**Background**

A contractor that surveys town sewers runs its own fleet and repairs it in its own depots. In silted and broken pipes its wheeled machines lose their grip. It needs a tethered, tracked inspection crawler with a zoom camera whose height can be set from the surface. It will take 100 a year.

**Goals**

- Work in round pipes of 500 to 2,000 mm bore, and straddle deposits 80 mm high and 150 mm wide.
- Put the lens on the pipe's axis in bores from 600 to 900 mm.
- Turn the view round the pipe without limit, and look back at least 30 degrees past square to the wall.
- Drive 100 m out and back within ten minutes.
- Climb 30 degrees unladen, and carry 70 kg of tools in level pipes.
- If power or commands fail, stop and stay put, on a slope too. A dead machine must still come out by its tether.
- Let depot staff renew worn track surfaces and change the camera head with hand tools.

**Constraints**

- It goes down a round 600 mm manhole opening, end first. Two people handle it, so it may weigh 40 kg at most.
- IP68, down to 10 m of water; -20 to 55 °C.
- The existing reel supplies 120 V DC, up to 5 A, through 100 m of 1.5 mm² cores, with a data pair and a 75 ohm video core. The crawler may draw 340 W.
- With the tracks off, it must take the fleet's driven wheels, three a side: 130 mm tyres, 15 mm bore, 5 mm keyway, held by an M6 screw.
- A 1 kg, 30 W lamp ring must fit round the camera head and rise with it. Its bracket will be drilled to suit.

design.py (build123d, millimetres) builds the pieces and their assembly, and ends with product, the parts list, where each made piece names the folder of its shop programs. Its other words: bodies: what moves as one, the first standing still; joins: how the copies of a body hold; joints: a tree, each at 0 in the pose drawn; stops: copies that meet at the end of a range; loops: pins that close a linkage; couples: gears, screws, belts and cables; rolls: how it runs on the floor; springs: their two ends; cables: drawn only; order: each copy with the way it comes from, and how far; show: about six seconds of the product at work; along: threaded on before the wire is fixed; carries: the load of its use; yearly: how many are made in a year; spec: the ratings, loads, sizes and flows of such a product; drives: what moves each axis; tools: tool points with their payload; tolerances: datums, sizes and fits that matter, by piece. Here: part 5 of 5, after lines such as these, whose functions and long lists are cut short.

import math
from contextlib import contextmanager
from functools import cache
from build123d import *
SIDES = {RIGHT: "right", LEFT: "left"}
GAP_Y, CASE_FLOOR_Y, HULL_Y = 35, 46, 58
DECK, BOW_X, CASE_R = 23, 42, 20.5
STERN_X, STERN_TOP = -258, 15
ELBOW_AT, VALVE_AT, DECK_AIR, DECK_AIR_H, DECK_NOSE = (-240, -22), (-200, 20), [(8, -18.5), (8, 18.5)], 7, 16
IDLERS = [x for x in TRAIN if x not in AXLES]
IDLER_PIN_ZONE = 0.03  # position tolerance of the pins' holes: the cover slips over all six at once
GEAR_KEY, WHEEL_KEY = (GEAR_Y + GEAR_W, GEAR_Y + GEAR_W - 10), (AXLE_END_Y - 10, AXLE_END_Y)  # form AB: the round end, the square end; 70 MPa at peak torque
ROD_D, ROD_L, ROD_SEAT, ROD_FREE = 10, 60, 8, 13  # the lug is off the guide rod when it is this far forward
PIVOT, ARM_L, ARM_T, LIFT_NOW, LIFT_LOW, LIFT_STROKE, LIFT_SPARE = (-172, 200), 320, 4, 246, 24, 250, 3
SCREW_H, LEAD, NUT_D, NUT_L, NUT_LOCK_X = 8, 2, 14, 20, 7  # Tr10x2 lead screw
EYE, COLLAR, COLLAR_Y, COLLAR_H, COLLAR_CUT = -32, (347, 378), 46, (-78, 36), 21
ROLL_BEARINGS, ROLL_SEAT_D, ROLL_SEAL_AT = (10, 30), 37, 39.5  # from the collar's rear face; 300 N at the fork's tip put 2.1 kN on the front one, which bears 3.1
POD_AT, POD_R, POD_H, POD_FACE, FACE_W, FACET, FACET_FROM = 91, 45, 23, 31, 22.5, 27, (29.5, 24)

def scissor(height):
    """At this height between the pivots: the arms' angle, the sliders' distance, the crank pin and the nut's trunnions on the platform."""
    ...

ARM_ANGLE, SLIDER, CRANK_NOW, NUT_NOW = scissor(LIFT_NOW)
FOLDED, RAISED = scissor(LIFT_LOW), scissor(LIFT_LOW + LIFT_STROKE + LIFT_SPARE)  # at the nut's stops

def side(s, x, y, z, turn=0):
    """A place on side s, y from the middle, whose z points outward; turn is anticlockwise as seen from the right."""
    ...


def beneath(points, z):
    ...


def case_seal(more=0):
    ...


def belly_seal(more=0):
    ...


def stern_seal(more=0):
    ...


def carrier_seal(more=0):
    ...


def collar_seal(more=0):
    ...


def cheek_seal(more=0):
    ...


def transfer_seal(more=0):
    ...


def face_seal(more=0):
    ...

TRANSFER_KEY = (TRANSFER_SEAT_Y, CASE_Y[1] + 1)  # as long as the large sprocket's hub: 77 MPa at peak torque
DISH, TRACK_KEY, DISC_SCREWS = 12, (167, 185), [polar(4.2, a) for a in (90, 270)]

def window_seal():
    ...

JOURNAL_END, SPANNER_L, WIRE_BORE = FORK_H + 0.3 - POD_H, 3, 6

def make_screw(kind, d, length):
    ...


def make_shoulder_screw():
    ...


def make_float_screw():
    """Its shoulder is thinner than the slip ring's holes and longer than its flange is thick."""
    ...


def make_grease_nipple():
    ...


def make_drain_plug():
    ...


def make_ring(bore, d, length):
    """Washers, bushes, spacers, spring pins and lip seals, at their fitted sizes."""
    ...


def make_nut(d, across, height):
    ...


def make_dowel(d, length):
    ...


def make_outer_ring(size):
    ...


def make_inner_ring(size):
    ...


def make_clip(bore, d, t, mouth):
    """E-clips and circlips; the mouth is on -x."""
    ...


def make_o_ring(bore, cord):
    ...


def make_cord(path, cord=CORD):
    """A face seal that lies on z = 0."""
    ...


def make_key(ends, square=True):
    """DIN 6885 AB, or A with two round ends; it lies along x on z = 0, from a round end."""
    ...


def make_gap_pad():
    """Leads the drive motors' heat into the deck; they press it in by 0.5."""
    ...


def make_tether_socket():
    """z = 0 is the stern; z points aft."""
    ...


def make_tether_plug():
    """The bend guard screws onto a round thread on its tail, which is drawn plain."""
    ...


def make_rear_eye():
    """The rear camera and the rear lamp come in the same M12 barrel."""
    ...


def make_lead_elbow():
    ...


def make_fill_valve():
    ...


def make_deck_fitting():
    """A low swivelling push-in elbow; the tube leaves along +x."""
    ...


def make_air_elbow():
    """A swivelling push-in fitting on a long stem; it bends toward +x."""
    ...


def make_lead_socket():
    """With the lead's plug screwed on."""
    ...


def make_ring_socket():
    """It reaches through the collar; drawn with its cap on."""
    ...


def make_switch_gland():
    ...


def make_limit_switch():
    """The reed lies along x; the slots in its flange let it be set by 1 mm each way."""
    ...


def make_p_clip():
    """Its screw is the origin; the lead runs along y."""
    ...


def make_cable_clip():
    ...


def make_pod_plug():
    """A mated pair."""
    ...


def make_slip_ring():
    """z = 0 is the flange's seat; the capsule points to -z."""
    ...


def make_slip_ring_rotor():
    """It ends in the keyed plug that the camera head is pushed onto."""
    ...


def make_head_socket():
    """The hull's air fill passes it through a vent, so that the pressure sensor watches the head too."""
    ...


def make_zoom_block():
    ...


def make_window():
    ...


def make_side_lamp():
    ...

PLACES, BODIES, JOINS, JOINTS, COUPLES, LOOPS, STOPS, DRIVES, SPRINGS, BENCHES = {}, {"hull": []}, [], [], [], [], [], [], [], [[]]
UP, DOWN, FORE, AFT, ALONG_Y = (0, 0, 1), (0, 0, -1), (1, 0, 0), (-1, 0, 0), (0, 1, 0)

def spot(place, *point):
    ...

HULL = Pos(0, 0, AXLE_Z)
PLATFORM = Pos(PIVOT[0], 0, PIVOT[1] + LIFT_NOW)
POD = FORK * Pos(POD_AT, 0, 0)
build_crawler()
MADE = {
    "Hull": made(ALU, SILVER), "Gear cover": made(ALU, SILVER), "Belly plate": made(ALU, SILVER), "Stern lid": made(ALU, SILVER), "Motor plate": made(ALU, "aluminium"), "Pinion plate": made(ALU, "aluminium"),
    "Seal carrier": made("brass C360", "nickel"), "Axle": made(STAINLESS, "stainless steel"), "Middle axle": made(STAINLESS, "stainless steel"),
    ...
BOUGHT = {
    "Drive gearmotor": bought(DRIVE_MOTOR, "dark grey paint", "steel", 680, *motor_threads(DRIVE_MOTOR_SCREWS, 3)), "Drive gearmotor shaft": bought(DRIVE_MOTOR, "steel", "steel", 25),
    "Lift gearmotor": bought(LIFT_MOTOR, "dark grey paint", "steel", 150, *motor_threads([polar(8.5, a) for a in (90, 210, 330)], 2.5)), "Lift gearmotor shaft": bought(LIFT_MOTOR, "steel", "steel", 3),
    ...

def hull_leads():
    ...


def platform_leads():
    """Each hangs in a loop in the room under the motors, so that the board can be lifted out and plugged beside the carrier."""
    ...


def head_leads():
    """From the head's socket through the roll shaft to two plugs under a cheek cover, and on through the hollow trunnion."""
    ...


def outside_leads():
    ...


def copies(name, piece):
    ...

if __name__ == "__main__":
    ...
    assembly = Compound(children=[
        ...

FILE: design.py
        *copies("Large washer M5", make_ring(5.3, 15, 1.2)),  # Large washer M5
        *copies("Washer M10", make_ring(10.5, 20, 2)),  # Washer M10
        *copies("Washer M4", make_ring(4.3, 9, 0.8)),  # Washer M4
        *copies("Slider washer", make_ring(8.2, 13, 1)),  # Slider washer
        *copies("Sealing washer", make_ring(3, 7.5, 1)),  # Sealing washer
        *copies("Sealing washer M4", make_ring(4, 9, 1)),  # Sealing washer M4
        *copies("Nut M3", make_nut(3, 5.5, 2.4)),  # Nut M3
        *copies("Thin nut M5", make_nut(5, 8, 2.7)),  # Thin nut M5
        *copies("Grease nipple", make_grease_nipple()),  # Grease nipple
        *copies("Drain plug", make_drain_plug()),  # Drain plug
        *copies("Float screw", make_float_screw()),  # Float screw
        *copies("E-clip", make_clip(6, 12, 0.7, 5.3)),  # E-clip
        *copies("Large E-clip", make_clip(7, 14, 0.9, 6.2)),  # Large E-clip
        *copies("Circlip", make_clip(19, 24, 1.2, 3)),  # Circlip
        *copies("Shoulder screw", make_shoulder_screw()),  # Shoulder screw
        *copies("Spring pin", make_ring(1.8, 3.08, 24)),  # Spring pin
        *copies("Magnet", make_dowel(4, 2)),  # Magnet
        *copies("Index magnet", make_dowel(3, 2)),  # Index magnet
        *copies("Key 5x10", make_key(GEAR_KEY)),  # Key 5x10
        *copies("Key 5x12", make_key(TRANSFER_KEY)),  # Key 5x12
        *copies("Key 5x18", make_key(TRACK_KEY, square=False)),  # Key 5x18
        *copies("Lip seal 15", make_ring(14.8, 26.1, 6)),  # Lip seal 15
        *copies("Lip seal 12", make_ring(11.8, 26.1, 6)),  # Lip seal 12
        *copies("Lip seal 22", make_ring(21.8, ROLL_SEAT_D + 0.1, 6)),  # Lip seal 22
        *copies("Lip seal 19", make_ring(18.8, 30.1, 5)),  # Lip seal 19
        *copies("O-ring 46", make_o_ring(46, 1.5)),  # O-ring 46
        *copies("O-ring 35", make_o_ring(35, 1.5)),  # O-ring 35
        *copies("O-ring 31", make_o_ring(31, 1.5)),  # O-ring 31
        *copies("O-ring 13", make_o_ring(13, 1.5)),  # O-ring 13
        *copies("O-ring 9", make_o_ring(9, 1.5)),  # O-ring 9
        *copies("O-ring 8", make_o_ring(8, 1.2)),  # O-ring 8
        *copies("O-ring 6", make_o_ring(6, 1.5)),  # O-ring 6
        *copies("Gear case seal", make_cord(case_seal)),  # Gear case seal
        *copies("Belly seal", make_cord(belly_seal)),  # Belly seal
        *copies("Stern seal", make_cord(stern_seal)),  # Stern seal
        *copies("Carrier seal", make_cord(carrier_seal)),  # Carrier seal
        *copies("Collar seal", make_cord(collar_seal)),  # Collar seal
        *copies("Cheek seal", make_cord(cheek_seal)),  # Cheek seal
        *copies("Transfer seal", make_cord(transfer_seal, 1.5)),  # Transfer seal
        *copies("Face seal", make_cord(face_seal, 1)),  # Face seal
        *copies("Window seal", make_cord(window_seal, 1.5)),  # Window seal
        *copies("Tether socket", make_tether_socket()),  # Tether socket
        *copies("Tether plug", make_tether_plug()),  # Tether plug
        *copies("Rear camera", make_rear_eye()),  # Rear camera
        *copies("Rear lamp", make_rear_eye()),  # Rear lamp
        *copies("Lead elbow", make_lead_elbow()),  # Lead elbow
        *copies("Elbow nut", make_nut(12, 15, 3)),  # Elbow nut
        *copies("Valve nut", make_nut(8, 13, 4)),  # Valve nut
        *copies("Fill valve", make_fill_valve()),  # Fill valve
        *copies("Deck fitting", make_deck_fitting()),  # Deck fitting
        *copies("Air elbow", make_air_elbow()),  # Air elbow
        *copies("Lead socket", make_lead_socket()),  # Lead socket
        *copies("Ring socket", make_ring_socket()),  # Ring socket
        *copies("Index switch", make_dowel(4, 8)),  # Index switch
        *copies("Pod plug", make_pod_plug()),  # Pod plug
        *copies("Switch gland", make_switch_gland()),  # Switch gland
        *copies("Limit switch", make_limit_switch()),  # Limit switch
        *copies("P-clip", make_p_clip()),  # P-clip
        *copies("Cable clip", make_cable_clip()),  # Cable clip
        *copies("Grommet", make_ring(4.6, WIRE_BORE - 0.04, 17)),  # Grommet
        *copies("Gap pad", make_gap_pad()),  # Gap pad
        *copies("Head socket", make_head_socket()),  # Head socket
        *copies("Slip ring", make_slip_ring()),  # Slip ring
        *copies("Slip ring rotor", make_slip_ring_rotor()),  # Slip ring rotor
        *copies("Zoom block", make_zoom_block()),  # Zoom block
        *copies("Window", make_window()),  # Window
        *copies("Side lamp", make_side_lamp()),  # Side lamp
        *copies("Bearing 6000 outer ring", make_outer_ring("6000")),  # Bearing 6000 outer ring
        *copies("Bearing 6000 inner ring", make_inner_ring("6000")),  # Bearing 6000 inner ring
        *copies("Bearing 6002 outer ring", make_outer_ring("6002")),  # Bearing 6002 outer ring
        *copies("Bearing 6002 inner ring", make_inner_ring("6002")),  # Bearing 6002 inner ring
        *copies("Bearing 6801 outer ring", make_outer_ring("6801")),  # Bearing 6801 outer ring
        *copies("Bearing 6801 inner ring", make_inner_ring("6801")),  # Bearing 6801 inner ring
        *copies("Bearing 6802 outer ring", make_outer_ring("6802")),  # Bearing 6802 outer ring
        *copies("Bearing 6802 inner ring", make_inner_ring("6802")),  # Bearing 6802 inner ring
        *copies("Bearing 6902 outer ring", make_outer_ring("6902")),  # Bearing 6902 outer ring
        *copies("Bearing 6902 inner ring", make_inner_ring("6902")),  # Bearing 6902 inner ring
        *copies("Bearing 6904 outer ring", make_outer_ring("6904")),  # Bearing 6904 outer ring
        *copies("Bearing 6904 inner ring", make_inner_ring("6904")),  # Bearing 6904 inner ring
        *copies("Dowel 8x24", make_dowel(8, 24)),  # Dowel 8x24
        *copies("Dowel 6x24", make_dowel(6, 24)),  # Dowel 6x24
        *copies("Dowel 10x60", make_dowel(ROD_D, ROD_L)),  # Dowel 10x60
        *copies("Dowel 4x24", make_dowel(4, 24)),  # Dowel 4x24
        *copies("Dowel 3x10", make_dowel(3, 10)),  # Dowel 3x10
        *copies("Dowel 5x12", make_dowel(5, 12)),  # Dowel 5x12
        *copies("Dowel 3x8", make_dowel(3, 8)),  # Dowel 3x8
        *copies("Dowel 6x32", make_dowel(6, 32)),  # Dowel 6x32
        *copies("Dowel 4x10", make_dowel(4, 10)),  # Dowel 4x10
        *copies("Dowel 8x16", make_dowel(8, 16)),  # Dowel 8x16
        *copies("Button screw M2.5x6", make_screw("Button screw", 2.5, 6)),  # Button screw M2.5x6
        *copies("Button screw M2.5x8", make_screw("Button screw", 2.5, 8)),  # Button screw M2.5x8
        *copies("Button screw M2.5x10", make_screw("Button screw", 2.5, 10)),  # Button screw M2.5x10
        *copies("Button screw M3x10", make_screw("Button screw", 3, 10)),  # Button screw M3x10
        *copies("Button screw M3x12", make_screw("Button screw", 3, 12)),  # Button screw M3x12
        *copies("Button screw M3x6", make_screw("Button screw", 3, 6)),  # Button screw M3x6
        *copies("Button screw M3x8", make_screw("Button screw", 3, 8)),  # Button screw M3x8
        *copies("Button screw M4x10", make_screw("Button screw", 4, 10)),  # Button screw M4x10
        *copies("Button screw M4x12", make_screw("Button screw", 4, 12)),  # Button screw M4x12
        *copies("Button screw M4x8", make_screw("Button screw", 4, 8)),  # Button screw M4x8
        *copies("Button screw M5x16", make_screw("Button screw", 5, 16)),  # Button screw M5x16
        *copies("Button screw M6x16", make_screw("Button screw", 6, 16)),  # Button screw M6x16
        *copies("Button screw M6x20", make_screw("Button screw", 6, 20)),  # Button screw M6x20
        *copies("Cap screw M2.5x10", make_screw("Cap screw", 2.5, 10)),  # Cap screw M2.5x10
        *copies("Cap screw M2.5x6", make_screw("Cap screw", 2.5, 6)),  # Cap screw M2.5x6
        *copies("Cap screw M2x8", make_screw("Cap screw", 2, 8)),  # Cap screw M2x8
        *copies("Cap screw M3x10", make_screw("Cap screw", 3, 10)),  # Cap screw M3x10
        *copies("Cap screw M3x14", make_screw("Cap screw", 3, 14)),  # Cap screw M3x14
        *copies("Cap screw M3x30", make_screw("Cap screw", 3, 30)),  # Cap screw M3x30
        *copies("Cap screw M4x16", make_screw("Cap screw", 4, 16)),  # Cap screw M4x16
        *copies("Cap screw M4x20", make_screw("Cap screw", 4, 20)),  # Cap screw M4x20
        *copies("Cap screw M4x30", make_screw("Cap screw", 4, 30)),  # Cap screw M4x30
        *copies("Cap screw M4x40", make_screw("Cap screw", 4, 40)),  # Cap screw M4x40
        *copies("Cap screw M5x10", make_screw("Cap screw", 5, 10)),  # Cap screw M5x10
        *copies("Cap screw M5x20", make_screw("Cap screw", 5, 20)),  # Cap screw M5x20
        *copies("Cap screw M5x30", make_screw("Cap screw", 5, 30)),  # Cap screw M5x30
        *copies("Cap screw M6x16", make_screw("Cap screw", 6, 16)),  # Cap screw M6x16
        *copies("Countersunk screw M3x10", make_screw("Countersunk screw", 3, 10)),  # Countersunk screw M3x10
        *copies("Countersunk screw M3x8", make_screw("Countersunk screw", 3, 8)),  # Countersunk screw M3x8
        *copies("Countersunk screw M6x16", make_screw("Countersunk screw", 6, 16)),  # Countersunk screw M6x16
        *copies("Countersunk screw M6x65", make_screw("Countersunk screw", 6, 65)),  # Countersunk screw M6x65
        *copies("Hex screw M5x30", make_screw("Hex screw", 5, 30)),  # Hex screw M5x30
        *copies("Set screw M3x3", make_screw("Set screw", 3, 3)),  # Set screw M3x3
    ])


def lift_turn(height):
    """The lead screw's angle at this height of the scissor."""
    return round((NUT_NOW - scissor(height)[3]) * 360 / LEAD)


def idler_pin_holes(places):
    return {"features": [{"at": spot(place, 0, 0, -2), "size": "H7", "position": IDLER_PIN_ZONE} for place in places]}

TOLERANCES = {
    "Hull": idler_pin_holes([side(s, x, CASE_FLOOR_Y, 0) for x in IDLERS for s in SIDES]),
    "Gear cover": idler_pin_holes(beneath([(x, 0) for x in IDLERS], 0)),
    "together": [["Inner arm", "Lift crank"]],  # these dowels carry the lift's torque, so they are tight in both; arms and crank stay a set
}

product = {
    "name": "Tracked sewer inspection crawler",
    "yearly": 100,
    "pieces": {**{name: {"folder": name.lower().replace(" ", "_"), **about} for name, about in MADE.items()}, **BOUGHT},
    "bodies": BODIES,
    "joins": JOINS,
    "joints": JOINTS,
    "stops": STOPS,
    "loops": LOOPS,
    "couples": COUPLES,
    "springs": SPRINGS,
    "drives": DRIVES,
    "tolerances": TOLERANCES,
    # The payload is the lamp ring that may be fitted round the collar
    "tools": [{"on": "Pod-1", "at": spot(POD, POD_FACE, 0, 0), "payload_kg": 0}, {"on": "Collar-1", "at": spot(PLATFORM, COLLAR[1], 0, EYE), "payload_kg": 1}],
    "rolls": {"along": list(FORE), "wheels": [["right track", "Drive sprocket-1"], ["left track", "Drive sprocket-2"]], "driven_by": "right track"},
    "carries": [{"on": ["Hull-1"], "newtons": 690}],
    # Rails. The reel sends 120 V DC, 3 A and 5 A at peak, so 100 m of 1.5 mm2 cores drop 12 V at most. The converter on the belly plate isolates it, so no load current
    #   flows in the signal ground, and gives the main board 24 V 13 A, 22 A at peak, on 50 A terminals; it limits at 25 A and starts again by itself. There a regulator gives 5 V 0.5 A.
    #   What the motors feed back, 66 W on a 30 degree slope, goes into the brake resistor from 26.4 V; a suppressor takes the spikes, and the controller reads the rail.
    #   The coiled lead takes 24 V 3 A on doubled cores (resettable fuse 4 A), RS-485 and video to the head board, whose converters give 12 V 1 A and 5 V 0.1 A.
    # Main board: each drive motor (5.6 A) has a DRV8245 bridge that limits at 9 A, and a two-core lead; its encoder has a four-core lead to the controller.
    #   Rear camera: 5 V and video lead. Rear lamp: 24 V lead (resettable fuse 0.5 A), switched by a MOSFET.
    #   Pressure sensor and inclinometer sit on the board; the inclinometer is filtered to 5 Hz and amplified three times, 0.09 degrees a count.
    #   Each camera is coupled through a capacitor to an amplifier that clamps its sync tip, and a switch puts one on the tether's 75 ohm video core.
    #   The RS-485 pair is biased and protected here, and terminated on the head board.
    # Head board: lift (0.7 A, limit 1 A), roll and tilt motors (0.1 A) each have a DRV8871 bridge; motor and encoder share a six-pole plug.
    #   Two reed switches close 4 mm before the nut's stops; they slow the lift and home its encoder, which ends the stroke.
    #   The roll is homed on a Hall switch that sees the roll gear itself, the tilt by slipping its clutch against a stop. Lamp ring: 24 V 1.3 A, switched by a MOSFET.
    #   The slip ring carries tilt motor, encoder, 12 V, video, zoom commands and the switched lamp supply.
    #   Zoom block: 12 V lead through the hollow trunnion. Light board: two cores beside it; the four side lamps hang on the light board.
    # Stop: the button on the reel breaks the tether's supply, and the controllers open all bridges after 0.5 s without commands. Either drops a relay that puts 2.2 ohm across each drive motor:
    #   7.8 A from full speed (21 V, 0.5 ohm of winding), on contacts for 8 A. The lead screw locks itself.
    #   The tracks have no holding brake, so that a dead crawler can be hauled out; on a 30 degree slope it creeps 5 to 9 m/min until the tether holds it.
    "cables": [*outside_leads(), *hull_leads(), *platform_leads(), *head_leads()],
    "order": BENCHES[0],
    "show": [{"move": {"lift": lift_turn(LIFT_NOW - 100)}, "seconds": 1}, {"light": True, "seconds": 0.3},
             {"move": {"right track": 400, "left track": 400}, "seconds": 1.5, "steady": True}, {"move": {"lift": lift_turn(LIFT_LOW + LIFT_STROKE)}, "seconds": 1.2},
             {"move": {"tilt": 90, "head roll": 60}, "seconds": 0.8}, {"move": {"head roll": 360}, "seconds": 1.2}, {"move": {"tilt": -60}, "seconds": 0.7}, {"move": {"tilt": 0, "lift": 0}, "seconds": 0.6}],
    "spec": {"grams": 30000, "volts": 120, "watts": 340, "ip": 68,
             "work": [{"drive": "lift", "by": "motor", "out": "lift nut", "travel": round(FOLDED[3] - RAISED[3]), "newtons": 390, "rated": 700}],
             "flows": [{"of": "air", "bar": 0.83, "in": spot(HULL, *VALVE_AT, STERN_TOP), "out": spot(HULL, *DECK_AIR[0], DECK + DECK_AIR_H), "bore": 2}],
             "loads": [{"in": "Hull-1", "bar": 0.83}, {"joint": "right track", "newton_metres": 7}, {"joint": "left track", "newton_metres": 7}]},
}
